Hi, we want a new arm for the dealers who fit out thermal spray shops. Their customers coat blades with an oxygen-kerosene gun, and the arms they use now can't get round a large part. So: a six-axis, floor-standing robot arm with 2.4 m reach to the wrist centre and 120 kg payload, taken at the tool flange. I want at least 90°/s on the three big axes, 130°/s on the wrist, and a full turn at the base with no dead sector. The gun's path should repeat within 0.5 mm. Keep the arm with its gun under 2,100 kg, which is what the dealers' lifting gear takes.

It lives in a locked booth full of metal dust, on a steel platform that's never quite flat. Tools bolt to an ISO 9409-1-125-6-M10 face. The gun weighs 8 kg, takes four M8 on 55 by 44 mm, and drags five hoses of 16 to 22 mm. The arm plugs into our existing cabinet: 400 V servo drives, 24 V and RS-422, through a 46-pole size 24 B connector and an M23. With the power off nothing may drop and no joint may lose its position. After a stop, someone at the foot must be able to free any one joint.

We'll build 1,000 a year, and the arm should cost us about 32,000 dollars without cabinet and gun. We're machine builders by trade. There's no money for costly dies or press tools, and fitters are scarce, so pieces must go together without being matched to each other. Dealers install and repair on site with a hoist and hand tools, so anything that wears has to be reachable there.

**Design reasoning**

**1. What 120 kg at 2.4 m asks of the joints**

The shoulder lies 188 mm ahead of the base axis. The lower arm is 950 mm long, and the wrist centre lies 1,300 mm out from the elbow and 225 mm above it. With the lower arm leaning 70°, reach is 188 + 950 × sin 70° + √(1300² + 225²) = 2,400 mm.

The payload weighs 1,177 N. Its worst torques are:
- axis 2: 1,177 × 0.893 m = 1,050 N m
- axis 3: 1,177 × 1.519 m = 1,790 N m
- axes 4 and 5: 1,177 × 0.2 m = 235 N m

The arm's own weight comes on top.

**2. Keeping the elbow's drive off the elbow**

A motor and reducer at the elbow would be the simplest layout. They weigh 67 kg, which costs axis 2 another 67 × 9.81 × 0.893 = 590 N m. I put them on the shoulder axis instead. They turn a 320 mm crank, and a bar parallel to the lower arm passes the motion up. A counterweight behind the crank balances the upper arm, so axis 3 lifts about the payload alone. The price is that axes 2 and 3 must stay within about 70° of each other.

**3. Holding up the lean**

Leaning 70°, axis 2 would carry about 3.8 kN m (estimate), against the 2.5 kN m its drive is rated for. A larger drive adds cost and weight. Gas cylinders lose pressure, and dealers can't refill them on site. So two spring cylinders stand beside the lower arm, between the elbow and a pivot 260 mm above the shoulder. Each holds one spring of about 21.5 N/mm. At full lean it is squeezed 283 mm: 6.1 kN on a 259 mm lever, or 1.6 kN m a cylinder. That leaves axis 2 at most about 1.2 kN m when loaded, near 40° of lean, and nearly balances an arm with only the gun. A second spring nested in each would overbalance that arm by about 2.3 kN m at full lean, close to axis 2's rating, and it would fly up when freed from the foot. The springs help equally when the arm leans back.

**4. A full turn that still ends at a hard stop**

A fixed post would cost about 38 mm of travel each way at 385 mm radius, a dead sector of some 11°. The stop pin therefore tips 18° each way. At the stop arm's lower edge it moves 41 mm aside, which leaves the full turn. A runaway bends the pin, and it is replaced.

One bolted crossed roller bearing, 320 × 520 × 45, carries all weight and tipping. The reducer's carrier floats, so the two don't fight. Three feet can't rock on an uneven platform. Each takes an M30 into a pad that is welded down on site.

Axis 2 stops at both ends, and axis 3 with the upper arm raised, on polyurethane sleeves over 50 mm pins pressed through the frame's cheeks. The crank's edge bears on its sleeve at a lever of 0.188 m, so peak torque gives 7,500 / 0.188 = 40 kN, and about 250 MPa in the pin. Lowered, axis 3 ends on buffers on the lower arm, which can be well past its working travel.

**5. A roll joint with a hollow middle**

Axis 4 must let a drive shaft and motor 6's wires through. A hollow reducer with a 150 mm bore is a costly special, so the price aim decides for two spur stages: 170/17 × 144/17 = 84.7 to 1. The layshaft sits in eccentric bushes, which set the last mesh to 0.03 mm of backlash at its tightest place. With 0.06 mm in the first mesh, play there is 0.03/144 + 0.06/(85 × 8.47) = 0.0003 rad: 0.06 mm at the flange, 0.15 mm at the nozzle.

The arm tube is 180 × 8 steel. The payload bends it by about 0.24 mm.

**6. A wrist without its biggest motor**

Motor 5 sits behind the elbow, away from the gun. A 38 × 2 tube brings its power forward at 3,025 rpm; it first whirls at about 4,900. Mitre gears and a toothed belt lead on to a 121 to 1 reducer in the wrist's cheek. Motor 6 is small enough to lie in the tilting housing.

| Axis | Weight torque, N m | Rated, N m | Speed |
|---|---|---|---|
| 1 | none | 2,450 | 100°/s |
| 2 | 1,200 loaded, 600 with only the gun (estimates) | 2,500 | 100°/s |
| 3 | 1,780 (estimate) | 2,500 | 100°/s |
| 4 | 260 (estimate) | 520 | 210°/s |
| 5 | 260 (estimate) | 600 | 150°/s |
| 6 | 16 (estimate) | 330 | 210°/s |

The price aim also decides the units: one motor type for axes 1 to 3, one reducer for axes 2 and 3, and one motor type for axes 4 and 5.

**7. Wires inside, fuel outside**

The harness rises through a 60 mm centre tube. From the floor clamp to the tube's top its wires lie loose over 735 mm, so each twists by itself. Beyond that it runs in closed conduit or sleeve, with shrink tube at the plugs. Motor 6 has its own harness, with a coil round axis 5 and two plug pairs at the elbow, so it comes off with the wrist.

The gun's hoses stay outside: a fuel or oxygen leak must not collect in a closed arm full of motors. A clamp on the tool flange takes their pull ahead of the gun's fittings. Cloth wraps keep dust off the forearm tube and the front of the lower arm.

Behind the foot's connector plate sit the board that reads all six resolvers, its backup battery, and a board with six brake buttons sunk in a guard.

**8. Shapes that need no costly dies**

- **Large pieces:** ductile iron, sand cast. At 1,000 a year patterns pay, while welded frames would need fitters. Castings get 1.5 to 3° of draft in general and 4 mm of stock on machined faces.
- **Wrist fork and its covers:** cast aluminium, as weight there loads every joint behind it.
- **Counterweight:** cast steel, cored through its thick middle.
- **Shafts and pins:** turned. Pins that bend are 42CrMo4.
- **Gears:** 16MnCr5, hobbed, hardened and ground.
- **Sheet:** laser cut, and folded where needed.
- **Matching:** frame and gear cover each locate on one round dowel hole and one slot that points at it, so any two pieces fit.
- **Bought:** motors with brake and resolver, reducers, bearings, seals, mitre gears, belt, couplings, buffers, connectors.

**9. Going together**

1. Anchor the foot; fit stop pin, reducer, main bearing and seal.
2. Lower on the turning plate with its frame; fit motor 1 and the buffer pins.
3. Hoist in lower arm and crank together; add both shoulder drives.
4. Hang the elbow housing on two shrunk stub shafts; fit bar and counterweight.
5. Build axis 4, with tube wheel and layshaft lowered in mesh; add the arm tube.
6. Build the wrist on the bench with its shaft and harness, and feed it into the tube; add motor 5.
7. Lay the harness; fit the spring cylinders and connector plate; fill with oil.
8. On site, add wraps, gun and hoses.

For service, oil plugs and grease nipples are reached without taking a joint apart. With motor 5 and its cup off, the wrist draws out forwards. Each axis has a pair of zero marks.

A spring cylinder is changed whole. Spares come complete and squeezed, with a 12 mm steel fork over the rod, between end wall and rod eye, and a pin across the fork's mouth. At 12° of lean that gap is 18 mm, so a second fork from the box slips over the old cylinder's rod. Brought back to 6°, the arm leaves the spring's 80 × 21.5 = 1,700 N to the fork, and with two nuts off the cylinder slides from its pins onto the hoist. With the new one on, the arm leans to 12° again and its fork comes off. The arm must never come nearer upright than 6° with a fork on: upright the gap is only 10 mm, and on a lever of 0.037 m axis 2's peak torque would press with 7,500 / 0.037 = 200 kN, which bends the stub shaft. The cabinet therefore needs a limit for this job too. The eye's foot is 80 mm wide for this: at 54 mm it would pass through the fork's 57 mm slot.

New stub shafts are chilled in liquid nitrogen, in the open air. It shrinks the 58 mm shank by about 0.11 mm, against 0.06 mm of interference; dry ice would give only about 0.06 mm.

**10. Against the brief**

- **Reach 2.4 m:** met, 2,400 mm, but only with the lower arm at the end of its travel.
- **Payload 120 kg:** met on rated torque with its centre at the flange face. A tool that carries its weight further out gets less.
- **Speed:** met; 100°/s on the main axes, 150°/s on the slowest wrist axis.
- **Full turn:** met by the bare arm, with about 3 mm to spare at the stop; whether the gun's hoses have the slack for it must still be checked.
- **Repeat within 0.5 mm:** to be tested. Axis 4's play takes at least 0.15 mm of it.
- **Under 2,100 kg:** met, 1,880 kg with gun and wraps.
- **Dust:** to be tested in a booth.
- **Uneven platform:** met if the three pads are welded on level.
- **Tool face, gun and cabinet connections:** met, with six M10 on a 125 mm circle, four M8 on 55 by 44 mm, a 46-pole size 24 B and an M23. Their contact layout must still be compared with the existing cabinet's.
- **Nothing drops, positions kept, joints freed from the foot:** provided by brakes, battery and buttons; to be tested.
- **No costly dies, no matched pieces:** met; the gaskets need cheap steel-rule dies. Shims and backlash are still set at assembly.
- **Site repair:** met for oil, grease, belt, motors and wrist, and for the spring cylinders once their forks are drawn and the cabinet has its limit for that job; not shown for reducers and shaft seals, whose way out with hoist and hand tools is to be worked out; missed for the pressed-in bearings, such as the elbow's, which need a press. Release waits for a hand-pumped tool that pulls the bearings and the elbow's stub shafts, and presses new bearings in; its force is to be worked out.
- **32,000 dollars:** not costed; the prices of castings, bought parts and assembly must be added up before release. Shared drives, the spur train and shapes without costly dies serve it.

Weak spots:
- Freed from the foot, axis 2 still moves under what the springs leave: it sinks with up to about 1.2 kN m when loaded and 0.6 kN m with only the gun, and at full lean with only the gun it rises with about 0.4 kN m. Axis 3 sinks with up to about 1.8 kN m when loaded. Either can crush someone, so the foot needs a plate by the buttons that says to secure the arm first, and how far a joint drops in one short press must be worked out.
- The hoses allow spraying strokes, not the bare wrist's whole travel. A torn oxygen or kerosene hose can start a fire, so before release the cabinet must be given limits that keep the arm within their slack, found with the hoses empty.
- Axis 4's backlash must be set again after wear.
- Grey iron would make a cheaper counterweight, and pours well that thick; some 8% lighter than steel, it would leave axis 3 a little more to lift.

Four things needed before release aren't in the model yet: the bearing tool, the cabinet's limits, the warning plate and the forks for the spring cylinders.

design.py (build123d, millimetres) builds the pieces and their assembly, and ends with product, the parts list, where each made piece names the folder of its shop programs. Its other words: bodies: what moves as one, the first standing still; joins: how the copies of a body hold; joints: a tree, each at 0 in the pose drawn; loops: pins that close a linkage; couples: gears, screws, belts and cables; followers: pushed along until they touch; springs: their two ends; order: each copy with the way it comes from, and how far; show: about six seconds of the product at work; stands: false if it is held, hung or bolted down; mounted: what a wall, door or bench holds; pushed: stays until it is moved on; bends: pressed aside as the other moves; yearly: how many are made in a year; spec: the ratings, loads, sizes and flows of such a product; drives: what moves each axis; tools: tool points with their payload; unit: two parts of one bought reducer or screw; harnesses: wires and cables with their ends, holds and runs, cut to length. Part 1 of 5:

FILE: design.py
"""Six-axis parallel-bar robot, 2.4 m reach and 120 kg payload, dressed for thermal spraying."""

import math
from collections import namedtuple
from contextlib import contextmanager
from functools import cache

from build123d import *


X, Y, Z, O = Vector(1, 0, 0), Vector(0, 1, 0), Vector(0, 0, 1), Vector(0, 0, 0)

# ---- Axes. In each link's own frame the arm points to -x and the lower arm to +z.
SHOULDER_X, SHOULDER_Z = -188, 900
ARM_LENGTH, CRANK_LENGTH = 950, 320
TUBE_RISE, TUBE_LENGTH, FLANGE_REACH = 225, 1300, 200
POSE = {1: 30, 2: -7, 3: 24, 4: 35, 5: 60, 6: 0}
LIMITS = {1: (-180, 180), 2: (-70, 70), 3: (-28, 105), 4: (-300, 300), 5: (-120, 120), 6: (-300, 300)}
SPEEDS = {1: 100, 2: 100, 3: 100, 4: 210, 5: 150, 6: 210}

# ---- Shop standards
STOCK, LIFT, DRAFT = 4, 6, 1.5  # machining stock on castings, room cut free over a face, draft
LEAD, PLAY, TIGHT = 0.4, 0.04, 0.05  # lead-in chamfer, slip fit, press fit
NIP, SNUG, GRIP = 0.03, 0.01, 0.06  # interference of large bearings, of small ones and keyed hubs, and of what holds by it alone
PILOT_PLAY, SEAT_PLAY = 0.1, 0.15  # slip fits of milled pilots and of large seats
REDUCER_PLAY, MOTOR_PLAY, SLIDE = 0.03, 0.02, 0.02  # H6/h6 on the shoulder reducers, H7/j6 on motors, H7/h6 on small rings and bushes that must slide
CENTRING = 0.06  # H7/h6 on the seats that keep main bearing and base reducer on one axis
CRANK_PLAY = 0.08  # F7 round the crank bearings, so that they follow the two shoulder reducers
RAMP_ANGLE = 30  # lead-in for the lip of a shaft seal, DIN 3760
TAPER = 1.5  # length of the lead-in to a seat that is only a little larger than its shaft
SHIM = 1  # nominal; each shim is chosen at assembly
DOWEL_FLOAT = 1  # the second dowel of a pair has so much room each way, along the line between the two
PITCH = {3: 0.5, 4: 0.7, 5: 0.8, 6: 1, 8: 1.25, 10: 1.5, 12: 1.75, 16: 2, 20: 2.5, 24: 3, 30: 3.5}
CLEAR = {3: 3.4, 4: 4.5, 5: 5.5, 6: 6.6, 8: 9, 10: 11, 12: 13.5, 16: 17.5, 20: 22, 30: 35}
GASKET, NUT_PITCH = 1, 1.5

Motor = namedtuple("Motor", "side corner length flange pilot circle bolt shaft shaft_length key")
MAIN_MOTOR = Motor(142, 190, 255, 16, 130, 165, 10, 32, 58, 10)
WRIST_MOTOR = Motor(90, 118, 230, 10, 80, 100, 6, 16, 30, 5)
FLANGE_MOTOR = WRIST_MOTOR._replace(length=190)
Reducer = namedtuple("Reducer", "od pilot circle count bolt hub hub_circle hub_count hub_bolt nose seat top back ratio")
BASE_REDUCER = Reducer(390, 330, 362, 12, 12, 300, 230, 7, 16, 8, 50, 75, 135, 185)
ARM_REDUCER = Reducer(330, 284, 308, 16, 12, 240, 180, 9, 16, 15, 90, 115, 123, 185)
TILT_REDUCER = Reducer(183, 150, 167, 12, 8, 120, 92, 8, 10, 7, 33, 49, 55, 121)
FLANGE_REDUCER = Reducer(159, 130, 145, 12, 6, 120, 100, 12, 8, 6, 20, 40, 75, 81)
INPUT_BEARING = (42, 30, 44)  # in the tilt reducer: diameter, from, to
Bearing = namedtuple("Bearing", "bore od width split")
MAIN_BEARING, CRANK_BEARING, TUBE_BEARING = Bearing(320, 520, 45, 420), Bearing(150, 190, 20, 170), Bearing(200, 250, 24, 226)
ELBOW_BEARING, EYE_BEARING, TILT_BEARING = Bearing(60, 110, 23.75, 86), Bearing(40, 62, 40, 52), Bearing(100, 140, 20, 120)
LAY_BEARING, BEVEL_BEARING, PINION_BEARING = Bearing(20, 47, 14, 28.6), Bearing(20, 42, 12, 27), Bearing(12, 32, 10, 18.4)
FLOAT = 1  # room beside the loose ring of a bearing whose shaft a reducer locates
Seal = namedtuple("Seal", "shaft od width")
MAIN_SEAL, CENTRE_SEAL, NOSE_SEAL, BEVEL_SEAL = Seal(480, 520, 15), Seal(70, 90, 10), Seal(220, 250, 12), Seal(28, 47, 7)
ELBOW_SEAL, EAR_SEAL, WHEEL_SEAL, ROD_WIPER = Seal(75, 110, 12), Seal(59.9, 90, 8), Seal(139.9, 158, 12), Seal(56, 66, 7)
COUPLING_D, COUPLING_HUB, COUPLING_LENGTH, SPIDER_W = 40, 25, 66, 12  # jaw coupling, size 19
BELT_PITCH, BELT_TEETH, BELT_W, BELT_BACK, BELT_LAND, PULLEY_TEETH, PULLEY_W, PULLEY_FLANGE = 5, 113, 25, 1.17, 0.57, 40, 26, (70, 1.5)  # HTD 5M
PULLEY_RECESS, PULLEY_CAP_GRIP = 40, 5
Clamp = namedtuple("Clamp", "bore height span tapped")
BASE_CLAMP, DECK_CLAMP, INNER_CLAMP = Clamp(27, 50, 46, False), Clamp(31, 50, 46, True), Clamp(31, 40, 42, True)
ARM_CLAMP, WRIST_CLAMP, PLUG_CLAMP = Clamp(31, 44, 42, False), Clamp(11, 20, 26, False), Clamp(0, 44, 30, False)
PLUG_BORES = [(18, 12), (15, 33)]  # diameter and height, for an M12 power pair and an M12 signal pair

# ---- Foot
FOOT_OUTLINE = [(0, 0, 425), (545, -190, 40), (545, 190, 40)]
FOOT_SOLE, FOOT_TOP, FOOT_WALL, FOOT_DECK, FOOT_DRAFT = 6, 275, 22, 26, 3
BACK_CENTRE, BACK_SLOPE, BACK_WINDOW, BACK_PLATE = (508, 0, 138), 22, (340, 170), (390, 220, 3)
ANCHOR_R, ANCHOR_ANGLES, LUG_TOP = 455, (60, 180, 300), 75
PAD_D, PAD_T, PAD_ROOM, ANCHOR_LENGTH, ANCHOR_WASHER = 80, 36, 90, 75, 4
COLLAR_R, COLLAR_TOP, BEARING_Z, BASE_SEAT_Z = 285, 340, 280, 235
OUTER_CIRCLE, INNER_CIRCLE = 484, 356  # bolt circles of the main bearing
FLOOR_Z, FLOOR_T, FLOOR_CLAMP_X, FLOOR_OUTLINE = 14, 4, 190, [(0, 0, 392), (490, -170, 30), (490, 170, 30)]
FLOOR_SCREWS, LEDGE_Z, LEDGE_W, FLOOR_SEAL = [(360, a) for a in range(45, 360, 45)] + [(505, -20), (505, 20)], 18, 18, (14, 6)  # radius and angle
FLOOR_BOSS_TOP = 44
DRAIN_ANGLE, DRAIN_R, DRAIN_Z, REDUCER_COVER_T, REDUCER_COVER_CIRCLE = 100, 120, 70, 14, 315
STOP_R, STOP_PIN, STOP_BOSS_R, STOP_BOSS_TOP = 385, (40, 155), 74, 285
STOP_FLOOR, STOP_MOUNT, STOP_COLLAR, STOP_SOCKET, STOP_RING, STOP_CIRCLE, STOP_TILT = 200, (30, 20), (72, 10), 73, (112, 44), 96, 18
POWER_AT, SIGNAL_AT, EARTH_AT, SCREEN_AT = (-125, 0), (-55, -50), (-87, -65), (-25, -72)  # sockets and studs on the connector plate
EARTH_LUG, EARTH_NUT, EARTH_WASHER, EARTH_RING = (-159, -74, -12), 4.7, 0.6, 0.8  # the lug lies in a corner of the window
SMB_AT, SMB_SIZE, BRAKE_AT, BRAKE_SIZE, BOARD_T, STANDOFF = (75, -33), (160, 90), (75, 50), (160, 54), 1.6, 12
BOARD_R, BUTTON_PITCH, BUTTON_Y, BUTTON_GUARD_T, RESOLVER_PITCH = 2, 22, 12, 4, 24
EARTH_BLOCK_AT, EARTH_BLOCK, EARTH_WAYS, EARTH_PITCH = (-87, 35), (72, 14, 20), 9, 6
TONGUE_AT, TONGUE_LENGTH, TIE_DEPTHS = (50, 17.5), 165, (115, 150)
BRAKE_AMPS = {1: 0.8, 2: 0.8, 3: 0.8, 4: 0.4, 5: 0.4, 6: 0.4}

# ---- Turning plate and frame
PLATE_R, PLATE_RIM, PLATE_TOP, PLATE_BOTTOM, RIM_FLAT = 310, 345, 385, 310, 304
MOTOR_1_OFFSET, CARRIER_RECESS, OIL_GALLERY, BRACKET_RISE = 112, 4, (180, 3), 105
CABLE_BORE, CENTRE_SEAT, CENTRE_FROM, CENTRE_TO = 60, 72, 156, 620  # centre tube
NECK_R, WELL_R, NECK_CIRCLE, DECK_TOP = 232, 196, 428, 565
CHEEK_IN, CHEEK_OUT, RING_R, RING_BORE, ARM_SEAT_Y = 215, 320, 218, 370, 255
CHEEK_OUTLINE = [(SHOULDER_X, SHOULDER_Z, RING_R), (-325, 750, 60), (-235, 545, 55), (25, 540, 50), (15, 770, 60)]
CHEEK_POCKET = [(-270, 570, 15), (48, 570, 15), (45, 790, 15), (18, 860, 12), (-26, 770, 15), (-26, 613, 45), (-126, 613, 45), (-132, 700, 12), (-250, 700, 40), (-362, 785, 12)]
LIFTING_EYE, CABLE_WINDOW, CABLE_COVER, GROMMET_HOLE = (-395, 1072, 42), (-180, 615, 100, 66), (140, 106, 3), 40
SPRING_PIVOT, SPRING_LUG = 260, (176, 245, 46)  # height over the shoulder; inner face, outer face, radius
SIDE_BUFFER_AT, SIDE_BUFFER, BUFFER_PIN_D, BUFFER_PIN_HEAD = (-76, 663), (90, 100), 50, (60, 5)
DECK_BRACKET = Pos(-228, 35, DECK_TOP) * Rot(0, 0, 90)
MOTOR_PLATE = (336, 22, 212, 45)  # disc and boss: diameter and height of each

# ---- Lower arm, crank, bar, counterweight
ARM_HALF, ARM_WALL, HUB_Y, HUB_RECESS = 166, 17, 170, 5
ARM_ROWS = [(60, -128, 45), (260, -146, 45), (500, -132, 45), (740, -108, 45), (950, -72, 45)]  # height, front, back
LEG_GAP, NEAR_LEG_Y, HUB_R, NEAR_HUB_R = (-35, 105, 215), 108, 150, 125
DOG_ANGLES, DOG_R = (109.5, -59), 240
FORK_GAP, FORK_FLOOR, EAR_R, EAR_SHOULDER = 112, 855, 88, 125
INNER_CLAMP_AT, OUTER_CLAMP_AT, CABLE_SLOT = (-118, 35, 300), (-122, 104, 730), (100, 530, 50, 170)
ARM_BUFFER_X, ARM_BUFFER, ARM_BUFFER_AT = 42, (50, 17), [(y, z) for z in (300, 650) for y in (-58, 58)]
CLEVIS_IN, CLEVIS_OUT, PIN_D = 36, 68, 50
CRANK_END, CRANK_HUB_R, CRANK_PLATE_Y = 560, 140, 116
CRANK_OUTLINE = [(165, -118, 20), (330, -78, 60), (CRANK_END + STOCK + 2, -105, 8), (CRANK_END + STOCK + 2, 30, 8), (400, 30, 60), (330, 60, 48), (165, 2, 20)]
CRANK_WEB = [(0, -139, 5), (258, -102, 25), (258, 30, 25), (160, -3, 10), (0, 0, 5)]
CRANK_SLOT = [(264, -150, 5), (378, -150, 5), (378, -28, 15), (510, 25, 5), (510, 100, 5), (150, 100, 5), (150, 12, 5), (264, -28, 15)]
WEIGHT_HALF, WEIGHT_BOLTS = 250, [(y, z) for y in (-42, 42) for z in (-10, -66)]
WEIGHT_MIDDLE = [(CRANK_END - STOCK - 2, -118), (668, -215), (835, -80), (812, 92), (748, 112), (CRANK_END - STOCK - 2, 38)]
WEIGHT_END = [(566, -104), (655, -200), (757, -92), (741, 44), (716, 44), (566, -74)]
WEIGHT_CORE, WEIGHT_CORE_AT = (60, 180), (680, 0, -62)  # diameter and half length
BAR_ROWS, EYE_R, EYE_W = (50, 58), 45, 40

# ---- Spring cylinders
CYLINDER_Y, CYLINDER_D, CYLINDER_WALL, CYLINDER_LENGTH, EYE_FOOT = 272, 190, 5, 530, 75
CAP_RIM, CAP_SPIGOT, WALL_RIM, WALL_SPIGOT = 8, 22, 10, 8
ROD_D, ROD_BORE, ROD_LENGTH, PLUG_RIM, PISTON_T = 56, 40, 480, 8, 16
GUIDE_STOCK, GUIDE_D, GUIDE_BORE, GUIDE_LENGTH = 34, 33.5, 26, 440
Spring = namedtuple("Spring", "wire outer coils free")
CYLINDER_SPRING = Spring(16, 166, 9, 530)

# ---- Elbow housing and axis 4
NOSE_X, NOSE_R, CASE_R, CASE_FLOOR, CASE_FACE, CASE_WALL, COVER_T = -170, 140, 172, 170, 260, 21, 24
LEG_Y, LEG_R = 108, 68
STUB_D, STUB_DEPTH, STUB_GRIP, BRIDGE_D = 58, 84, 258, 96
LUG_OUTLINE = [(90, 26, 10), (305, -52, 45), (366, -34, 45), (366, 45, 45), (250, 45, 8), (250, 100, 5), (90, 110, 5)]
Gear = namedtuple("Gear", "module teeth")
MOTOR_PINION, LAY_WHEEL, LAY_PINION, TUBE_WHEEL = Gear(1, 17), Gear(1, 170), Gear(2, 17), Gear(2, 144)
MITRE_GEAR, MITRE_THINNING, THINNING = Gear(2.5, 20), 0.16, 0.03  # a spur tooth is thinned by this share of its module
LAY_ANGLE, PINION_ANGLE = 19, -87  # from the tube to the layshaft, and on to motor 4
BUSH_BODY, BUSH_FLANGE, BUSH_CIRCLE, BUSH_THROW, BUSH_SWING, BUSH_TICK = (58, 18), (92, 5), 76, 0.45, 20, 5  # eccentric bushes of the layshaft
WAVE_WASHER, WAVE_ROOM = (46, 39, 0.5), 2
CUP_D, CUP_BORE, CUP_DEPTH, CUP_FLOOR, CUP_FLANGE, CUP_CIRCLE, CUP_BOSS = 140, 128, 80, 12, 174, 158, (70, 20)
WIRE_R, WIRE_HOLE = 53, 20  # an M12 plug passes
ELBOW_CLAMP_AT, RAIL_AT = (200, 190, 106), (-105, -150, 135)
COVER_CLAMPS = [(WRIST_CLAMP, 75, -108, X), (WRIST_CLAMP, -132, 10, Y), (PLUG_CLAMP, -32, -108, X)]
RAIL_D, RAIL_OUT, RAIL_RUN, RAIL_BEND, RAIL_DROP = 20, 253, 500, 70, 8

# ---- Arm tube and wrist
SHAFT_FACE, TUBE_FLANGE, TUBE_PILOT, TUBE_CIRCLE, TUBE_BORE = -205, (256, 24), 170, 226, 150  # under the wrap
TUBE_D, TUBE_WALL, SOCKET = 180, 8, 6
WRIST_BACK, CROSS_X, WRIST_HALF, WRIST_GAP, GEAR_FLOOR, WIRE_FLOOR = 300, 180, 150, 86, 100, 110
WRIST_OUTLINE, WRIST_CAVITY_R, WRIST_COVER_T = [(0, 0, 124), (CROSS_X, 0, 124)], 96, 18
WRIST_PANEL, WRIST_PANEL_X, WRIST_PANEL_DEPTH, WRIST_BOSS = (170, 96, 24), 35, 2, (44, 24, 11)
WRIST_CLAMP_X, WRIST_WIRE_Y, TRUNNION_BORE, TRUNNION_GLAND, GLAND_Y = 135, 62, 54, (60, 14), 98
TILT_HALF, TILT_RECESS, TRUNNION_PILOT, HEAD_D, HEAD_FACE = 70, 3, 97, 166, 143
TILT_OUTLINE = [(-105, -45, 25), (0, 0, 74), (72, -34, 30), (72, 34, 30), (0, 0, 74), (-105, 45, 25)]
CARTRIDGE_D, CARTRIDGE_NOSE, CARTRIDGE_SEAT, CARTRIDGE_END, CARTRIDGE_CIRCLE = 62, 52, 100, 122, 77  # from the mitre gears' apex
MITRE_FACE, MITRE_BACK, KEYED_FROM, KEYED_LENGTH, END_PLAY = 19.5, 45, 130, 18, 0.05
DRIVE_D, DRIVE_WALL, GUARD_D, GUARD_WALL, TUBE_SEAT = 38, 2, 54, 2, 30
TENSIONER_AT, TENSIONER_D, TENSIONER_HUB, TENSIONER_THROW, MITRE_PLUG_AT = (112, 32.5), 40, 26, 4, (200, 116)
TOOL_D, TOOL_T, TOOL_RECESS, TOOL_CIRCLE = 160, 20, 80, 125  # ISO 9409-1-125-6-M10

# ---- Gun and wraps
BRACKET_PATH, BRACKET_T, BRACKET_W = [(-78, 4), (88, 4), (128, 76), (265, 76)], 8, 150
GUN_AXIS, GUN_PAD, GUN_LENGTH, GUN_BOLTS = 150, 80, 400, [(x, y) for x in (185, 240) for y in (-22, 22)]
HOSE_CLAMP, HOSE_CLAMP_AT, HOSE_ANGLE, HOSE_RISE = (53, 25, 42), (198, 263), 210, 31  # bore, width, height of its middle; radius and height from the flange
CLOTH = 1.5
SLEEVE_ROWS = [(-178, 128), (-235, 128), (-310, 128), (-385, 118), (-415, 118), (-520, 122), (-635, 108), (-665, 108), (-770, 118), (-865, 120), (-895, 120), (-935, 132), (-972, 128), (-1000, 128)]
BANDS = [((a + b) / 2, r) for (a, r), (b, _) in zip(SLEEVE_ROWS[3::3], SLEEVE_ROWS[4::3])]


def polar(r, angle, x=0, y=0):
    return x + r * math.cos(math.radians(angle)), y + r * math.sin(math.radians(angle))


def ring(d, count, start=0, x=0, y=0):
    """Points on a bolt circle."""
    return [polar(d / 2, start + 360 * k / count, x, y) for k in range(count)]


def corners(w, h, x=0, y=0):
    return [(x + i * w / 2, y + j * h / 2) for i, j in ((-1, -1), (1, -1), (1, 1), (-1, 1))]


def clamp_holes(clamp):
    return [(0, -clamp.span / 2), (0, clamp.span / 2)]


def on(origin, normal, x=None):
    """A work plane that looks out of the metal."""
    return Plane(origin, x_dir=x or (Y if abs(normal.X) > 0.9 else X), z_dir=normal)


def centres(a, b):
    return a.module * (a.teeth + b.teeth) / 2


def tip(gear):
    return gear.module * (gear.teeth + 2)


# ======== Sketches and plain bodies


def belt(circles, inset=0):
    """The outline drawn taut round circles (x, y, r), listed anticlockwise; one with a negative r presses on it from outside."""
    circles, ways, edges = [(x, y, r - inset) for x, y, r in circles], [], []
    for (x0, y0, r0), (x1, y1, r1) in zip(circles, circles[1:] + circles[:1]):
        ways.append(math.degrees(math.atan2(y1 - y0, x1 - x0) - math.acos((r0 - r1) / math.hypot(x1 - x0, y1 - y0))))
    for k, (x, y, r) in enumerate(circles):
        start, sweep, (x1, y1, r1) = ways[k - 1], (ways[k] - ways[k - 1]) % 360 - 360 * (r < 0), circles[(k + 1) % len(circles)]
        edges.append(Edge.make_three_point_arc(*(polar(r, start + sweep * f, x, y) for f in (0, 0.5, 1))))
        edges.append(Edge.make_line(polar(r, ways[k], x, y), polar(r1, ways[k], x1, y1)))
    return Face(Wire(edges))


def corner_arc(before, at, after, r):
    """Start, middle and end of the arc that rounds a corner."""
    u, v = (before - at).normalized(), (after - at).normalized()
    half = math.radians(u.get_angle(v)) / 2
    return at + u * (r / math.tan(half)), at + (u + v).normalized() * (r / math.sin(half) - r), at + v * (r / math.tan(half))


def rounded(points):
    """A polygon with rounded corners (x, y, r), listed anticlockwise."""
    at = [Vector(x, y) for x, y, _ in points]
    arcs = [corner_arc(at[k - 1], at[k], at[(k + 1) % len(at)], r) for k, (_, _, r) in enumerate(points)]
    return Face(Wire([e for a, b in zip(arcs, arcs[1:] + arcs[:1]) for e in (Edge.make_three_point_arc(*a), Edge.make_line(a[2], b[0]))]))


def oblong(w, h, r, x=0, y=0):
    return rounded([(*p, r) for p in corners(w, h, x, y)])


def disc(r, x=0, y=0):
    return Face(Wire.make_circle(r, Plane((x, y, 0))))


def slab(face, start, end, edge=0, taper=DRAFT):
    """A face drawn along z from start to end with draft; its far edge is rounded."""
    with BuildPart() as body:
        extrude(face, abs(end - start), dir=Z)
        if taper:
            draft([f for f in body.faces() if abs(f.normal_at().Z) < 0.5], Plane.XY, taper)
        if edge:
            fillet(body.faces().sort_by(Axis.Z)[-1].edges(), edge)
    return Pos(0, 0, start) * (body.solid() if end > start else body.solid().mirror(Plane.XY))


def side_slab(face, start, end, edge=0, taper=DRAFT):
    """The same along y, for a face drawn in x and z."""
    return Rot(90, 0, 0) * slab(face, -start, -end, edge, taper)


def both_sides(face, half, edge=0):
    """A body that is drawn to both sides from a parting at y = 0."""
    return side_slab(face, 0, half, edge).fuse(side_slab(face, 0, -half, edge))


def crowned(x0, x1, half, r, slope=0.03):
    """A rounded section that is widest on the parting y = 0."""
    lean = slope * half
    return rounded([(x1, 0, half), (x1 - lean, half, r), (x0 + lean, half, r), (x0, 0, half), (x0 + lean, -half, r), (x1 - lean, -half, r)])


def spun(points, plane=Plane.XY):
    """A body turned about the plane's z from points (r, z)."""
    return plane * Solid.revolve(Face(Wire.make_polygon([(r, 0, z) for r, z in points])), 360, Axis.Z)


def peg(d, start, end, plane=Plane.XY, x=0, y=0):
    return plane * Solid.make_cylinder(d / 2, end - start, Plane((x, y, start)))


def block(x0, x1, y0, y1, z0, z1):
    return Solid.make_box(x1 - x0, y1 - y0, z1 - z0, Plane((x0, y0, z0)))


# ======== Turned pieces: steps of (diameter, length) from z = start; a bore of 0 is solid metal. track: a seal's diameter, and the depth of its ramp; flare: the mouth of a conical bore

Turned = namedtuple("Turned", "outer inner start track flare", defaults=((), 0, None, None))


def ramp_length(depth):
    return depth / math.tan(math.radians(RAMP_ANGLE))


def contour(steps, start=0, inside=False, track=None, flare=None):
    """Points (r, z) along such steps, with a lead-in chamfer on every proud edge, and a taper where a shaft grows only a little."""
    points, z, way = [], start, -1 if inside else 1
    for k, (d, length) in enumerate(steps):
        if d == flare:
            points.append((d / 2, z + length * bool(k)))
            z += length
            continue
        drops = [way * (d - steps[j][0]) / 2 * (steps[j][0] != flare) if 0 <= j < len(steps) else 9 for j in (k - 1, k + 1)]
        first, last = (d and drop > 1.5 * LEAD for drop in drops)
        deep = long = LEAD
        if track and 0 <= d - track[0] <= 1:
            deep = track[1] + (d - track[0]) / 2
            long = ramp_length(deep)
        points += [(d / 2 - way * deep, z), (d / 2, z + long)] if first else [(d / 2, z + TAPER * (0 < drops[0] and not inside))]
        z += length
        points += [(d / 2, z - long), (d / 2 - way * deep, z)] if last else [(d / 2, z)]
    return points


def height(piece):
    return sum(length for _, length in piece.outer)


def half_section(piece):
    """The sketch that is revolved about z."""
    outer = contour(piece.outer, piece.start, track=piece.track)
    face = Face(Wire.make_polygon([(r, 0, z) for r, z in [(0, outer[0][1]), *outer, (0, outer[-1][1])]]))
    if piece.inner:
        inner = contour(piece.inner, piece.start, inside=True, flare=piece.flare)
        face -= Face(Wire.make_polygon([(r or -1, 0, z) for r, z in [(-2, inner[0][1]), *inner, (-2, inner[-1][1])]]))
    return face


# ======== Machined features. Each lies on a work plane at the finished face.

Flat = namedtuple("Flat", "name plane w h lift", defaults=(LIFT,))
Flank = namedtuple("Flank", "name plane x w depth")
Rim = namedtuple("Rim", "name plane circles width")
Seat = namedtuple("Seat", "name plane d inner lift at", defaults=(0, LIFT, ((0, 0),)))
Bore = namedtuple("Bore", "name plane d depth cored fit", defaults=(0, True))
Spigot = namedtuple("Spigot", "name plane d depth outer ramp", defaults=(0,))
Drilled = namedtuple("Drilled", "name plane at d depth head sunk reamed", defaults=(0, 0, False))
Tapped = namedtuple("Tapped", "name plane at d depth through", defaults=(False,))
Keyseat = namedtuple("Keyseat", "name plane length width depth")
ArcSlot = namedtuple("ArcSlot", "name plane r start end width depth")


def drill_depth(f):
    """Full-diameter depth of the drill under a tap or reamer."""
    if isinstance(f, Tapped):
        return f.depth + (1 if f.through else 3 * PITCH[f.d])
    return f.depth + 2 * f.reamed


def drill_point(r, deep):
    chisel = min(0.1 * r, 0.2)
    return [(r, -deep), *((x, -deep - 0.36 * (r - chisel)) for x in (chisel, 0))]


def slot_outline(f):
    half, middle = f.width / 2, (f.start + f.end) / 2
    sides = [[polar(f.r + s * half, a) for a in (f.start, middle, f.end)] for s in (-1, 1)]
    ends = [[polar(half, a + way * turn, *polar(f.r, a)) for turn in (0, 90, 180)] for a, way in ((f.start, -1), (f.end, 1))]
    return Wire([Edge.make_three_point_arc(*arc) for arc in (sides[0], ends[1], sides[1], ends[0])])


def waste(f):
    """The metal that a feature takes away."""
    if isinstance(f, Flat):
        return [f.plane * block(-f.w / 2, f.w / 2, -f.h / 2, f.h / 2, 0, f.lift)]
    if isinstance(f, Flank):
        return [f.plane * block(f.x, f.x + 20, -f.w / 2, f.w / 2, -f.depth, LIFT)]
    if isinstance(f, Rim):
        return [f.plane * Solid.extrude(belt(f.circles, -2), Z * LIFT)]
    if isinstance(f, Seat):
        return [spun([(f.inner / 2, 0), (f.d / 2, 0), (f.d / 2, f.lift), (f.inner / 2, f.lift)], f.plane.location * Pos(*p)) for p in f.at]
    if isinstance(f, Keyseat):
        reach = (f.length - f.width) / 2
        return [f.plane * (Pos(0, 0, 1) * Solid.extrude(belt([(-reach, 0, f.width / 2), (reach, 0, f.width / 2)]), Z * -(f.depth + 1)))]
    if isinstance(f, ArcSlot):
        return [f.plane * Solid.extrude(Face(slot_outline(f)), Z * -f.depth)]
    r = f.d / 2
    if isinstance(f, Bore):
        return [spun([(0, 0.2), (r + (LEAD + 0.2) * f.fit, 0.2), (r, -LEAD), (r, -f.depth), (0, -f.depth)], f.plane)]
    if isinstance(f, Spigot):
        lead = [(r - f.ramp - 0.1, ramp_length(0.1)), (r, -ramp_length(f.ramp))] if f.ramp else [(r - LEAD - 0.2, 0.2), (r, -LEAD)]
        return [spun([*lead, (r, -f.depth), (f.outer / 2, -f.depth), (f.outer / 2, lead[0][1])], f.plane)]
    deep = drill_depth(f)
    if isinstance(f, Tapped):
        core = r - PITCH[f.d] / 2
        points = [(r, 1), (r, -deep), (0, -deep)] if f.through else [(r, 1), (r, -f.depth), (core, -f.depth), *drill_point(core, deep)]
    else:
        points = ([(f.head / 2, 1), (f.head / 2, -f.sunk), (r, -f.sunk)] if f.head else [(r, 1)]) + drill_point(r, deep)
    return [spun([(0, 1), *points], f.plane.location * Pos(*p)) for p in f.at]


def machine(features):
    """Cuts the features from the piece that is being built."""
    if features:
        add([cut for f in features for cut in waste(f)], mode=Mode.SUBTRACT)


def zero_mark(n, at, normal):
    """One of two dots that face each other when an axis stands at zero."""
    return Drilled(f"zero mark of axis {n}", on(at, normal), [(0, 0)], 4, 3)


def grease_way(plane, depth):
    return [Tapped("grease nipple", plane, [(0, 0)], 6, 8), Drilled("grease way", plane, [(0, 0)], 4, depth)]


def dowel_seats(face, points, d, depth):
    """A reamed hole locates the piece; a slot that points at it only keeps the piece from turning."""
    first, second = (face.from_local_coords(p) for p in points)
    slot = Plane(second, x_dir=first - second, z_dir=face.z_dir)
    return [Drilled("dowel", face, points[:1], d, depth, reamed=True), Keyseat("dowel slot", slot, d + 2 * DOWEL_FLOAT, d + SLIDE, depth)]


def hexagon(flats, start, end, mode=Mode.ADD):
    extrude(Face(Wire.make_polygon([(*p, start) for p in ring(flats / math.cos(math.pi / 6), 6)])), end - start, dir=Z, mode=mode)


def keyway(width, to, start, end):
    add(block(0, to, -width / 2, width / 2, start, end), mode=Mode.SUBTRACT)


def flank(module, teeth, thinner):
    """Radius and half angle of an involute tooth at its root, base, middle and tip."""
    pitch, angle = module * teeth / 2, math.radians(20)
    base, root, top = pitch * math.cos(angle), pitch - 1.25 * module, pitch + module
    low = max(base, root)

    def half(r):
        roll = math.acos(base / r)
        return math.degrees((math.pi * module / 2 - thinner) / (2 * pitch) + math.tan(angle) - angle - math.tan(roll) + roll)

    return [(root, half(low)), *((r, half(r)) for r in (low, (low + top) / 2, top))]


def toothed_rim(gear, inner):
    """A spur gear's rim; a tooth lies on +x."""
    rows, step, edges = flank(gear.module, gear.teeth, THINNING * gear.module), 360 / gear.teeth, []
    for k in range(gear.teeth):
        up, down = ([polar(r, k * step + way * half) for r, half in rows] for way in (-1, 1))
        flanks = [Edge.make_three_point_arc(*up[1:]), Edge.make_line(up[3], down[3]), Edge.make_three_point_arc(*down[:0:-1])]
        if rows[1][0] > rows[0][0]:
            flanks = [Edge.make_line(*up[:2]), *flanks, Edge.make_line(down[1], down[0])]
        edges += [*flanks, Edge.make_line(down[0], polar(rows[0][0], (k + 1) * step - rows[0][1]))]
    return Face(Wire(edges), [Wire.make_circle(inner / 2)])


# ======== Folded sheet: the middle line (x, z) of its section, drawn along y

Folded = namedtuple("Folded", "path t radius width")


def folded_section(sheet):
    at, sides = [Vector(*p) for p in sheet.path], []
    ways = [(b - a).normalized() for a, b in zip(at, at[1:])]
    for shift in (sheet.t / 2, -sheet.t / 2):
        last, edges = at[0] + Z.cross(ways[0]) * shift, []
        for k in range(1, len(at) - 1):
            arc = corner_arc(at[k - 1], at[k], at[k + 1], sheet.radius + sheet.t / 2)
            arc = [p + Z.cross(w) * shift for p, w in zip(arc, (ways[k - 1], (ways[k - 1] + ways[k]).normalized(), ways[k]))]
            edges += [Edge.make_line(last, arc[0]), Edge.make_three_point_arc(*arc)]
            last = arc[2]
        sides.append([*edges, Edge.make_line(last, at[-1] + Z.cross(ways[-1]) * shift)])
    ends = [Edge.make_line(sides[0][0] @ 0, sides[1][0] @ 0), Edge.make_line(sides[0][-1] @ 1, sides[1][-1] @ 1)]
    return Plane.XZ * Face(Wire([*sides[0], *sides[1], *ends]))


# ======== Foot

BACK = on(BACK_CENTRE, Vector(math.cos(math.radians(BACK_SLOPE)), 0, math.sin(math.radians(BACK_SLOPE))))
ANCHORS, PAD_ROOMS = ([polar(r, a) for a in ANCHOR_ANGLES] for r in (ANCHOR_R, ANCHOR_R + PAD_ROOM / 2))
BACK_HOLES = [(x, y) for x in (-183, -61, 61, 183) for y in (-98, 98)]
FLOOR_TAPS = Tapped("floor plate screws", on((0, 0, FLOOR_Z), -Z), [polar(*p) for p in FLOOR_SCREWS], 6, 16)
FLOOR_CLAMP_TAPS = Tapped("harness clamp", on((FLOOR_CLAMP_X, 0, FLOOR_T), Z), clamp_holes(BASE_CLAMP), 6, FLOOR_T, True)
OUTER_TAPS = Tapped("main bearing screws", on((0, 0, BEARING_Z), Z), ring(OUTER_CIRCLE, 16), 12, 26)
BASE_TAPS = Tapped("reducer screws", on((0, 0, BASE_SEAT_Z), Z), ring(BASE_REDUCER.circle, BASE_REDUCER.count), 12, 24)
STOP_TAP = Tapped("stop mount", on((STOP_R, 0, STOP_FLOOR), Z), [(0, 0)], 8, 16)
STOP_RING_TAPS = Tapped("stop ring screws", on((STOP_R, 0, STOP_BOSS_TOP - STOP_RING[1]), Z), ring(STOP_CIRCLE, 6), 6, 14)
BACK_TAPS = Tapped("connector plate screws", BACK, BACK_HOLES, 6, 14)
EARTH_TAP = Tapped("earth screw", Plane(BACK.location * Pos(*EARTH_LUG)), [(0, 0)], 5, 12, True)


def drafted(r, z, angle, rise, taper):
    """A work plane on a round cast wall, rise above the height z where its radius is r."""
    slope = math.tan(math.radians(taper))
    return Plane((*polar(r - rise * slope, angle), z + rise), x_dir=polar(1, angle + 90), z_dir=(*polar(1, angle), slope))


DRAIN_TAP = Tapped("drain coupling", drafted(FOOT_OUTLINE[0][2], FOOT_SOLE, DRAIN_ANGLE, DRAIN_Z - FOOT_SOLE, FOOT_DRAFT), [(0, 0)], 12, FOOT_WALL, True)
MAIN_NIPPLE = drafted(COLLAR_R, FOOT_TOP, DRAIN_ANGLE, BEARING_Z + MAIN_BEARING.width / 2 - FOOT_TOP, DRAFT)
FOOT_HOLES = [BACK_TAPS, EARTH_TAP, DRAIN_TAP, *grease_way(MAIN_NIPPLE, 26), zero_mark(1, (0, 1 - COLLAR_R, COLLAR_TOP - 8), -Y)]
FOOT_CUTS = [
    Seat("collar", on((0, 0, COLLAR_TOP), Z), 2 * COLLAR_R + 8, MAIN_BEARING.od - 20),
    Bore("main bearing seat", on((0, 0, COLLAR_TOP), Z), MAIN_BEARING.od + CENTRING, COLLAR_TOP - BEARING_Z, MAIN_BEARING.od - 14),
    Seat("main bearing shoulder", OUTER_TAPS.plane, MAIN_BEARING.od - 2, 424),
    OUTER_TAPS,
    Seat("reducer seat", BASE_TAPS.plane, BASE_REDUCER.od + 6, BASE_REDUCER.pilot - 14),
    Bore("reducer pilot", BASE_TAPS.plane, BASE_REDUCER.pilot + CENTRING, 38, BASE_REDUCER.pilot - 10),
    BASE_TAPS,
    Bore("stop ring seat", on((STOP_R, 0, STOP_BOSS_TOP), Z), STOP_RING[0] + PILOT_PLAY, STOP_RING[1], STOP_SOCKET - 14),
    Bore("stop pin socket", STOP_RING_TAPS.plane, STOP_SOCKET, STOP_RING_TAPS.plane.origin.Z - STOP_FLOOR, 0, False),
    STOP_RING_TAPS,
    STOP_TAP,
    Drilled("anchor holes", on((0, 0, LUG_TOP), Z), ANCHORS, CLEAR[30], LUG_TOP - PAD_T + LIFT),
    Seat("soles", on((0, 0, PAD_T), -Z), PAD_D + 4, at=ANCHORS),
    Seat("floor plate seats", FLOOR_TAPS.plane, 44, at=FLOOR_TAPS.at),
    FLOOR_TAPS,
]


@cache
def foot_casting():
    """The outer form, and the room that cores keep free."""
    with BuildPart() as body:
        add(slab(belt(FOOT_OUTLINE), FOOT_SOLE, FOOT_TOP, taper=FOOT_DRAFT))
        split(bisect_by=BACK, keep=Keep.BOTTOM)
        fillet(body.faces().sort_by(Axis.Z)[-1].edges(), 14)
        add(slab(disc(COLLAR_R), FOOT_TOP, COLLAR_TOP + STOCK, 3))
        fillet(body.edges().filter_by(GeomType.CIRCLE).filter_by(lambda e: abs(e.radius - COLLAR_R) < 0.01), 8)
        for angle in ANCHOR_ANGLES:  # lugs, only the one at 180 degrees with gussets, and a scoop for the spanner
            add(Rot(0, 0, angle) * slab(oblong(140, 130, 24, ANCHOR_R - 18), FOOT_SOLE, LUG_TOP, 8, FOOT_DRAFT))
            add(Rot(0, 0, angle) * slab(disc(52, ANCHOR_R), FOOT_TOP + 1, LUG_TOP, taper=FOOT_DRAFT + 1), mode=Mode.SUBTRACT)
        for y in (-53, 53):
            loft([Pos(0, y, LUG_TOP - 10) * oblong(100, 15, 5, 10 - ANCHOR_R), Pos(0, y, 235) * oblong(16, 9, 4, 52 - ANCHOR_R)])
        add(slab(disc(MAIN_BEARING.od / 2 - STOCK), COLLAR_TOP + LIFT, BEARING_Z + STOCK), mode=Mode.SUBTRACT)
        add(slab(disc(218), COLLAR_TOP, BASE_SEAT_Z + STOCK, 6), mode=Mode.SUBTRACT)
        add(slab(disc(STOP_BOSS_R, STOP_R), FOOT_TOP - FOOT_DECK, STOP_BOSS_TOP, 4, FOOT_DRAFT))
        for d, floor in ((STOP_RING[0], STOP_RING_TAPS.plane.origin.Z), (STOP_SOCKET, STOP_FLOOR)):
            add(slab(disc(d / 2 - STOCK, STOP_R), STOP_BOSS_TOP + 1, floor + STOCK, 4), mode=Mode.SUBTRACT)
    with BuildPart() as room:
        add(slab(belt(FOOT_OUTLINE, FOOT_WALL), FOOT_SOLE, FOOT_TOP - FOOT_DECK, taper=FOOT_DRAFT))
        split(bisect_by=BACK.offset(-FOOT_WALL), keep=Keep.BOTTOM)
        fillet(room.faces().sort_by(Axis.Z)[-1].edges(), 10)
        add(spun([(0, 198), (228, 198), (255, 238), (295, FOOT_TOP - 20), (0, FOOT_TOP - 20)]), mode=Mode.SUBTRACT)
        for angle in (60, 120, 180, 240, 300):  # ribs
            add(Rot(0, 0, angle) * side_slab(rounded([(200, 205, 5), (470, 60, 5), (470, 270, 5), (200, 270, 5)]), -9, 9, taper=0), mode=Mode.SUBTRACT)
        extrude(Pos(0, 0, LEDGE_Z) * (belt(FOOT_OUTLINE) - belt(FLOOR_OUTLINE, LEDGE_W)), 12, dir=Z, mode=Mode.SUBTRACT)  # ledge for the floor seal
        for r, angle in FLOOR_SCREWS:  # bosses for the floor plate
            add(Rot(0, 0, angle) * slab(belt([(r, 0, 18), (r + 100, 0, 18)]), LEDGE_Z, FLOOR_BOSS_TOP), mode=Mode.SUBTRACT)
            add(Rot(0, 0, angle) * slab(disc(16, r), LEDGE_Z + 1, FLOOR_Z - STOCK), mode=Mode.SUBTRACT)
        for place, middle in zip(ANCHORS, PAD_ROOMS):  # each lug stands on a pad
            add(slab(disc(PAD_ROOM, *middle), FOOT_SOLE, PAD_T + 2, 4))
            add(slab(disc(PAD_D / 2, *place), PAD_T + 3, PAD_T - STOCK), mode=Mode.SUBTRACT)
        add(slab(disc(STOP_BOSS_R + 2, STOP_R), FOOT_TOP, STOP_FLOOR - 26, 12, 12), mode=Mode.SUBTRACT)
        add(peg(BASE_REDUCER.pilot - 2 * STOCK, 150, BASE_SEAT_Z + STOCK))
        add(BACK * slab(oblong(*BACK_WINDOW, 15), -FOOT_WALL - 5, 0, taper=0))
        add(peg(32, -EARTH_TAP.depth, 0, EARTH_TAP.plane), mode=Mode.SUBTRACT)
    return body.part, room.part


def finished(casting, *features):
    """A casting less its cores, machined."""
    body, room = casting
    with BuildPart() as piece:
        add(body)
        if room:
            add(room, mode=Mode.SUBTRACT)
        machine(features)
    return piece.part


def make_foot():
    return finished(foot_casting(), *FOOT_CUTS, *FOOT_HOLES)


def plate(outline, thickness, *holes):
    """Flat sheet with groups of holes (diameter, points)."""
    with BuildPart() as sheet:
        with BuildSketch():
            add(outline)
            for d, points in holes:
                with Locations(*points):
                    Circle(d / 2, mode=Mode.SUBTRACT)
        extrude(amount=thickness)
    return sheet.part


def make_floor_plate():
    return plate(belt(FLOOR_OUTLINE), FLOOR_T, (CLEAR[6], FLOOR_TAPS.at), (6, shifted(FLOOR_CLAMP_TAPS.at, (FLOOR_CLAMP_X, 0))))


def make_floor_seal():
    """Foam tape; the foot's ledge squeezes it by a third."""
    return plate(belt(FLOOR_OUTLINE, 1) - belt(FLOOR_OUTLINE, 1 + FLOOR_SEAL[0]), FLOOR_SEAL[1])


REDUCER_COVER_HOLES, REDUCER_COVER_TOP = ring(REDUCER_COVER_CIRCLE, 12, 15), on((0, 0, REDUCER_COVER_T + 4), Z)
REDUCER_DRAIN = Tapped("drain", on((*polar(DRAIN_R, DRAIN_ANGLE), 0), -Z), [(0, 0)], 12, REDUCER_COVER_TOP.origin.Z, True)
REDUCER_COVER_CUTS = [
    Flat("inner face", REDUCER_COVER_TOP, 336, 336),
    Spigot("pilot", REDUCER_COVER_TOP, BASE_REDUCER.hub, 4, BASE_REDUCER.pilot + 2),
    Bore("seal seat", REDUCER_COVER_TOP, CENTRE_SEAL.od, CENTRE_SEAL.width + 2, 60),
    Bore("way for the centre tube", REDUCER_COVER_TOP, CENTRE_SEAL.shaft + 4, REDUCER_COVER_T + 4.5, 60, False),
    Flat("outer face", on(O, -Z), 336, 336),
    Drilled("screws", on(O, -Z), REDUCER_COVER_HOLES, CLEAR[6], REDUCER_COVER_T + 1),
    REDUCER_DRAIN,
]


@cache
def reducer_cover_casting():
    top = REDUCER_COVER_TOP.origin.Z + STOCK
    with BuildPart() as body:
        add(slab(disc(BASE_REDUCER.pilot / 2 - 1), -STOCK, top, 3))
        add(slab(disc(CENTRE_SEAL.shaft / 2 - 2), top + 1, -STOCK - 1), mode=Mode.SUBTRACT)
    return body.part, None


def make_reducer_cover():
    """It shuts the oil bath of axis 1 from below."""
    return finished(reducer_cover_casting(), *REDUCER_COVER_CUTS)


def make_reducer_gasket():
    return plate(disc(BASE_REDUCER.pilot / 2 - 1), GASKET, (BASE_REDUCER.hub + 0.5, [(0, 0)]), (CLEAR[6], REDUCER_COVER_HOLES))


def board_holes(size, at=(0, 0)):
    return [(at[0] + i * (size[0] / 2 - 5), at[1] + j * (size[1] / 2 - 5)) for i in (-1, 0, 1) for j in (-1, 1)]


BUTTONS = [(BUTTON_PITCH * (k - 2.5), BUTTON_Y) for k in range(6)]
BATTERY_AT, BATTERY_HOLES = (SIGNAL_AT[0], 40), ring(42, 2, 90)
POWER_HOLES, POWER_CUTOUT, SIGNAL_HOLES = corners(32, 130), (36, 112), corners(20, 20)  # size 24 B housing; M23 flange socket


def shifted(points, by):
    return [(x + by[0], y + by[1]) for x, y in points]


EARTH_BLOCK_HOLES = ring(EARTH_BLOCK[0] - 10, 2, 90)
TIE_TONGUE = Folded([(48, 1.5), (0, 1.5), (0, TONGUE_LENGTH)], 3, 3, 30)
TONGUE_TAPS = Tapped("screws", on((0, 0, TIE_TONGUE.t), Z), [(22, 0), (40, 0)], 4, TIE_TONGUE.t, True)
TONGUE_HOLES = [(TONGUE_AT[0], TONGUE_AT[1] - x) for x, _ in TONGUE_TAPS.at]
TIE_HOLES = Drilled("ties", on((TIE_TONGUE.t / 2, 0, 0), X), [(y, z) for y in (-7, 7) for z in TIE_DEPTHS], 6, TIE_TONGUE.t + 1)


def make_tie_tongue():
    """The bundles are tied to it, so that the plate draws out their service loops without a pull on the plugs."""
    return bent(TIE_TONGUE, TIE_HOLES, TONGUE_TAPS)


def make_connector_plate():
    outline = oblong(*BACK_PLATE[:2], 12) - oblong(*POWER_CUTOUT, 3, *POWER_AT)
    small = board_holes(SMB_SIZE, SMB_AT) + board_holes(BRAKE_SIZE, BRAKE_AT) + shifted(SIGNAL_HOLES, SIGNAL_AT) + shifted(BATTERY_HOLES, BATTERY_AT) + shifted(EARTH_BLOCK_HOLES, EARTH_BLOCK_AT)
    return plate(outline, BACK_PLATE[2], (CLEAR[6], BACK_HOLES), (CLEAR[3], small), (20, [SIGNAL_AT]), (CLEAR[5], [EARTH_AT, SCREEN_AT]),
                 (CLEAR[4], shifted(POWER_HOLES, POWER_AT) + TONGUE_HOLES), (9, shifted(BUTTONS, BRAKE_AT)))


def make_connector_gasket():
    return plate(oblong(*BACK_PLATE[:2], 12) - oblong(*BACK_WINDOW, 15), GASKET, (CLEAR[6], BACK_HOLES))


def make_button_guard():
    """Each brake button lies in a well, safe from a boot."""
    return plate(oblong(*BRAKE_SIZE, 4), BUTTON_GUARD_T, (CLEAR[3], board_holes(BRAKE_SIZE)), (17, BUTTONS))


def make_button_gasket():
    return plate(oblong(*BRAKE_SIZE, 4), GASKET, (CLEAR[3], board_holes(BRAKE_SIZE)), (7.6, BUTTONS))


def resolver_nets(n):
    """Pins 1 to 9 of a resolver socket; the six thermistors lie in series."""
    return [f"EXC{(n + 2) // 3}", "GND", f"SIN{n}", "VMID", f"COS{n}", "VMID", f"PTC{n - 1}", f"PTC{n}" if n < 6 else "GND", "SCREEN"]


def make_measuring_board():
    return plate(oblong(*SMB_SIZE, BOARD_R), BOARD_T, (3.2, board_holes(SMB_SIZE)))


def make_brake_board():
    return plate(oblong(*BRAKE_SIZE, BOARD_R), BOARD_T, (3.2, board_holes(BRAKE_SIZE)))


def turned(piece, *features, socket=None):
    with BuildPart() as part:
        revolve(half_section(piece), Axis.Z)
        machine(features)
        if socket:
            hexagon(*socket, Mode.SUBTRACT)
    return part.part


SOLE_PAD = Turned([(PAD_D, PAD_T)])

SOLE_PAD_CUTS = [Tapped("anchor bolt", on((0, 0, PAD_T), Z), [(0, 0)], 30, PAD_T, True)]


def make_sole_pad():
    """It is welded to the booth's platform on site."""
    return turned(SOLE_PAD, *SOLE_PAD_CUTS)


STOP_PIN_TURNED = Turned([STOP_COLLAR, STOP_PIN])
STOP_PIN_CUTS = [Tapped("mount thread", on(O, -Z), [(0, 0)], 8, 16)]


def make_stop_pin():
    """It tips about its collar, which the foot's socket holds, until its shank lies on the stop ring. A runaway bends it, and it is then replaced."""
    return turned(STOP_PIN_TURNED, *STOP_PIN_CUTS)


STOP_PIVOT = STOP_FLOOR + STOP_MOUNT[1] + STOP_COLLAR[1] / 2


def stop_cone(z):
    """The diameter that the tipped pin sweeps at that height."""
    tilt = math.radians(STOP_TILT)
    return round(STOP_PIN[0] / math.cos(tilt) + 2 * (z - STOP_PIVOT) * math.tan(tilt) + PILOT_PLAY, 1)


STOP_MOUTH = stop_cone(STOP_BOSS_TOP)
STOP_RING_TURNED = Turned([STOP_RING], [(stop_cone(STOP_RING_TAPS.plane.origin.Z + 2), 2), (STOP_MOUTH, STOP_RING[1] - 2)], flare=STOP_MOUTH)
STOP_RING_CUTS = [Drilled("screws", on((0, 0, STOP_RING[1]), Z), STOP_RING_TAPS.at, CLEAR[6], STOP_RING[1] + 1)]


def make_stop_ring():
    """Its cone ends the pin's tilt, and its underside lies over the pin's collar."""
    return turned(STOP_RING_TURNED, *STOP_RING_CUTS)


# ======== Turning plate and frame


def motor_holes(motor, x=0, y=0):
    return ring(motor.circle, 4, 45, x, y)


PLATE_FACE, PLATE_UNDER = on((0, 0, PLATE_TOP), Z), on((0, 0, BEARING_Z + MAIN_BEARING.width + 2), -Z)
PLATE_PILOT, SEAL_TRACK = on((0, 0, PLATE_BOTTOM - CARRIER_RECESS), -Z), Spigot("seal track", PLATE_UNDER, MAIN_SEAL.shaft, 16, MAIN_SEAL.shaft + 14, 3.5)
INNER_HOLES = [polar(INNER_CIRCLE / 2, 22.5 * k) for k in range(-6, 7)]
CARRIER_HOLES = [polar(BASE_REDUCER.hub_circle / 2, 40 * k) for k in range(-3, 4)]
NECK_HOLES, NECK_DOWELS = ring(NECK_CIRCLE, 12, 15), ring(NECK_CIRCLE, 2, 90)
MOTOR_1_TAPS = Tapped("motor screws", on((-MOTOR_1_OFFSET, 0, PLATE_TOP), Z), motor_holes(MAIN_MOTOR), 10, 22)
STOP_ARM_TAPS = Tapped("stop arm screws", on((-RIM_FLAT, 0, 365), -X), [(-46, 0), (46, 0)], 16, 38)
ZERO_TAPS = Tapped("zero plate screws", on((0, -RIM_FLAT, 370), -Y), [(-25, 0), (25, 0)], 6, 16)
BASE_PLUGS = Tapped("fill and vent plugs", PLATE_FACE, [polar(72, a) for a in (-45, 45)], 12, 16)
TURNING_PLATE_CUTS = [
    Seat("middle of the top", PLATE_FACE, 2 * PLATE_R - 40, 56),
    Bore("centre tube seat", PLATE_FACE, CENTRE_SEAT, PLATE_TOP - PLATE_BOTTOM, CENTRE_SEAT - 14),
    Bore("motor pilot", MOTOR_1_TAPS.plane, MAIN_MOTOR.pilot + MOTOR_PLAY, 5),
    Drilled("way for the input gear", MOTOR_1_TAPS.plane, [(0, 0)], 50, 80),
    MOTOR_1_TAPS,
    BASE_PLUGS,
    Drilled("oil ways", PLATE_FACE, BASE_PLUGS.at, 8, PLATE_TOP - PLATE_BOTTOM),
    Drilled("bearing screws", PLATE_FACE, INNER_HOLES, CLEAR[12], 65),
    Drilled("reducer screws", PLATE_FACE, CARRIER_HOLES, CLEAR[16], 80),
    Drilled("dowels", PLATE_FACE, NECK_DOWELS, 12, 15, reamed=True),
    Seat("rim of the top", PLATE_FACE, 2 * PLATE_R + 8, 2 * PLATE_R - 48),
    Seat("pilot face", PLATE_PILOT, MAIN_BEARING.bore + 14, 52),
    Bore("reducer pilot", PLATE_PILOT, BASE_REDUCER.hub + CENTRING, CARRIER_RECESS, 56),
    Bore("oil gallery", PLATE_PILOT.offset(-CARRIER_RECESS), *OIL_GALLERY, 56, False),
    Spigot("bearing pilot", PLATE_PILOT, MAIN_BEARING.bore - CENTRING, 15 + CARRIER_RECESS, MAIN_BEARING.bore + 14),
    Seat("bearing face", PLATE_UNDER.offset(2), SEAL_TRACK.outer, MAIN_BEARING.bore + 4),
    Spigot("relief over the outer ring", PLATE_UNDER.offset(2), 396, 2, SEAL_TRACK.outer),
    SEAL_TRACK,
    Drilled("frame screws", PLATE_UNDER, NECK_HOLES, CLEAR[16], 59, 26, 17),
    *(Flank(name, on((0, 0, PLATE_RIM), -Z, side), RIM_FLAT, 150, PLATE_TOP - PLATE_RIM + 0.5) for name, side in (("stop arm seat", -X), ("zero plate seat", -Y))),
]


@cache
def turning_plate_casting():
    with BuildPart() as body:
        add(slab(disc(PLATE_R), PLATE_RIM, PLATE_TOP + STOCK, 8))
        add(slab(disc(SEAL_TRACK.d / 2 + STOCK + 1), PLATE_RIM, BEARING_Z + MAIN_BEARING.width - STOCK, 2))
        add(slab(disc(MAIN_BEARING.bore / 2 + STOCK + 1), PLATE_RIM, PLATE_PILOT.origin.Z - STOCK, 2))
        add(slab(disc(BASE_REDUCER.hub / 2 - STOCK), PLATE_PILOT.origin.Z - STOCK - 1, PLATE_BOTTOM - STOCK, 2), mode=Mode.SUBTRACT)
    return body.part, peg(CENTRE_SEAT - 10, PLATE_BOTTOM - STOCK, PLATE_TOP + STOCK)


def make_turning_plate():
    return finished(turning_plate_casting(), *TURNING_PLATE_CUTS, STOP_ARM_TAPS, ZERO_TAPS)


CENTRE_FIT = PLATE_TOP - PLATE_BOTTOM - OIL_GALLERY[1]
CENTRE_TUBE = Turned([(CENTRE_SEAL.shaft, PLATE_TOP - CENTRE_FIT - CENTRE_FROM), (CENTRE_SEAT + GRIP, CENTRE_FIT), (80, 6), (68, CENTRE_TO - PLATE_TOP - 6)],
                     [(CABLE_BORE, CENTRE_TO - CENTRE_FROM)], CENTRE_FROM, (CENTRE_SEAL.shaft, 2.5))


def make_centre_tube():
    """It keeps the oil from the harness, and gives the harness its length to twist in."""
    return turned(CENTRE_TUBE)


STOP_ARM_T, STOP_ARM_BASE, ZERO_T = 25, 35, 3
STOP_ARM_SIDE = [(0, 61, 2), (STOP_ARM_BASE, 61, 2), (STOP_ARM_BASE, 29, 5), (108, 10, 8)]
STOP_ARM_OUTLINE = [(x, -y, r) for x, y, r in STOP_ARM_SIDE] + STOP_ARM_SIDE[::-1]
STOP_ARM_CUTS = [Drilled("screw holes", on((STOP_ARM_BASE, 0, STOP_ARM_T / 2), X), STOP_ARM_TAPS.at, CLEAR[16], STOP_ARM_BASE + 1)]


def make_stop_arm():
    with BuildPart() as arm:
        extrude(rounded(STOP_ARM_OUTLINE), STOP_ARM_T, dir=Z)
        machine(STOP_ARM_CUTS)
    return arm.part


def make_zero_plate():
    """Its point marks the zero of axis 1."""
    return plate(rounded([(-38, -22, 3), (-6, -22, 1), (0, -29, 1), (6, -22, 1), (38, -22, 3), (38, 13, 3), (-38, 13, 3)]), ZERO_T, (CLEAR[6], ZERO_TAPS.at))


DECK_TAPS = Tapped("harness bracket screws", Plane(DECK_BRACKET), [(70, -20), (70, 20)], 8, 18)
HARNESS_BRACKET = Folded([(95, 2), (DECK_CLAMP.height / 2 + 2, 2), (DECK_CLAMP.height / 2 + 2, BRACKET_RISE + 16)], 4, 4, 70)
HARNESS_BRACKET_CUTS = [Drilled("foot", on((0, 0, 4), Z), DECK_TAPS.at, CLEAR[8], 5),
                        Drilled("clamp", on((DECK_CLAMP.height / 2 + 4, 0, BRACKET_RISE), X, Z), clamp_holes(DECK_CLAMP), CLEAR[6], 5)]


def bent(sheet, *features):
    with BuildPart() as piece:
        extrude(folded_section(sheet), sheet.width / 2, both=True)
        machine(features)
    return piece.part


def make_harness_bracket():
    return bent(HARNESS_BRACKET, *HARNESS_BRACKET_CUTS)
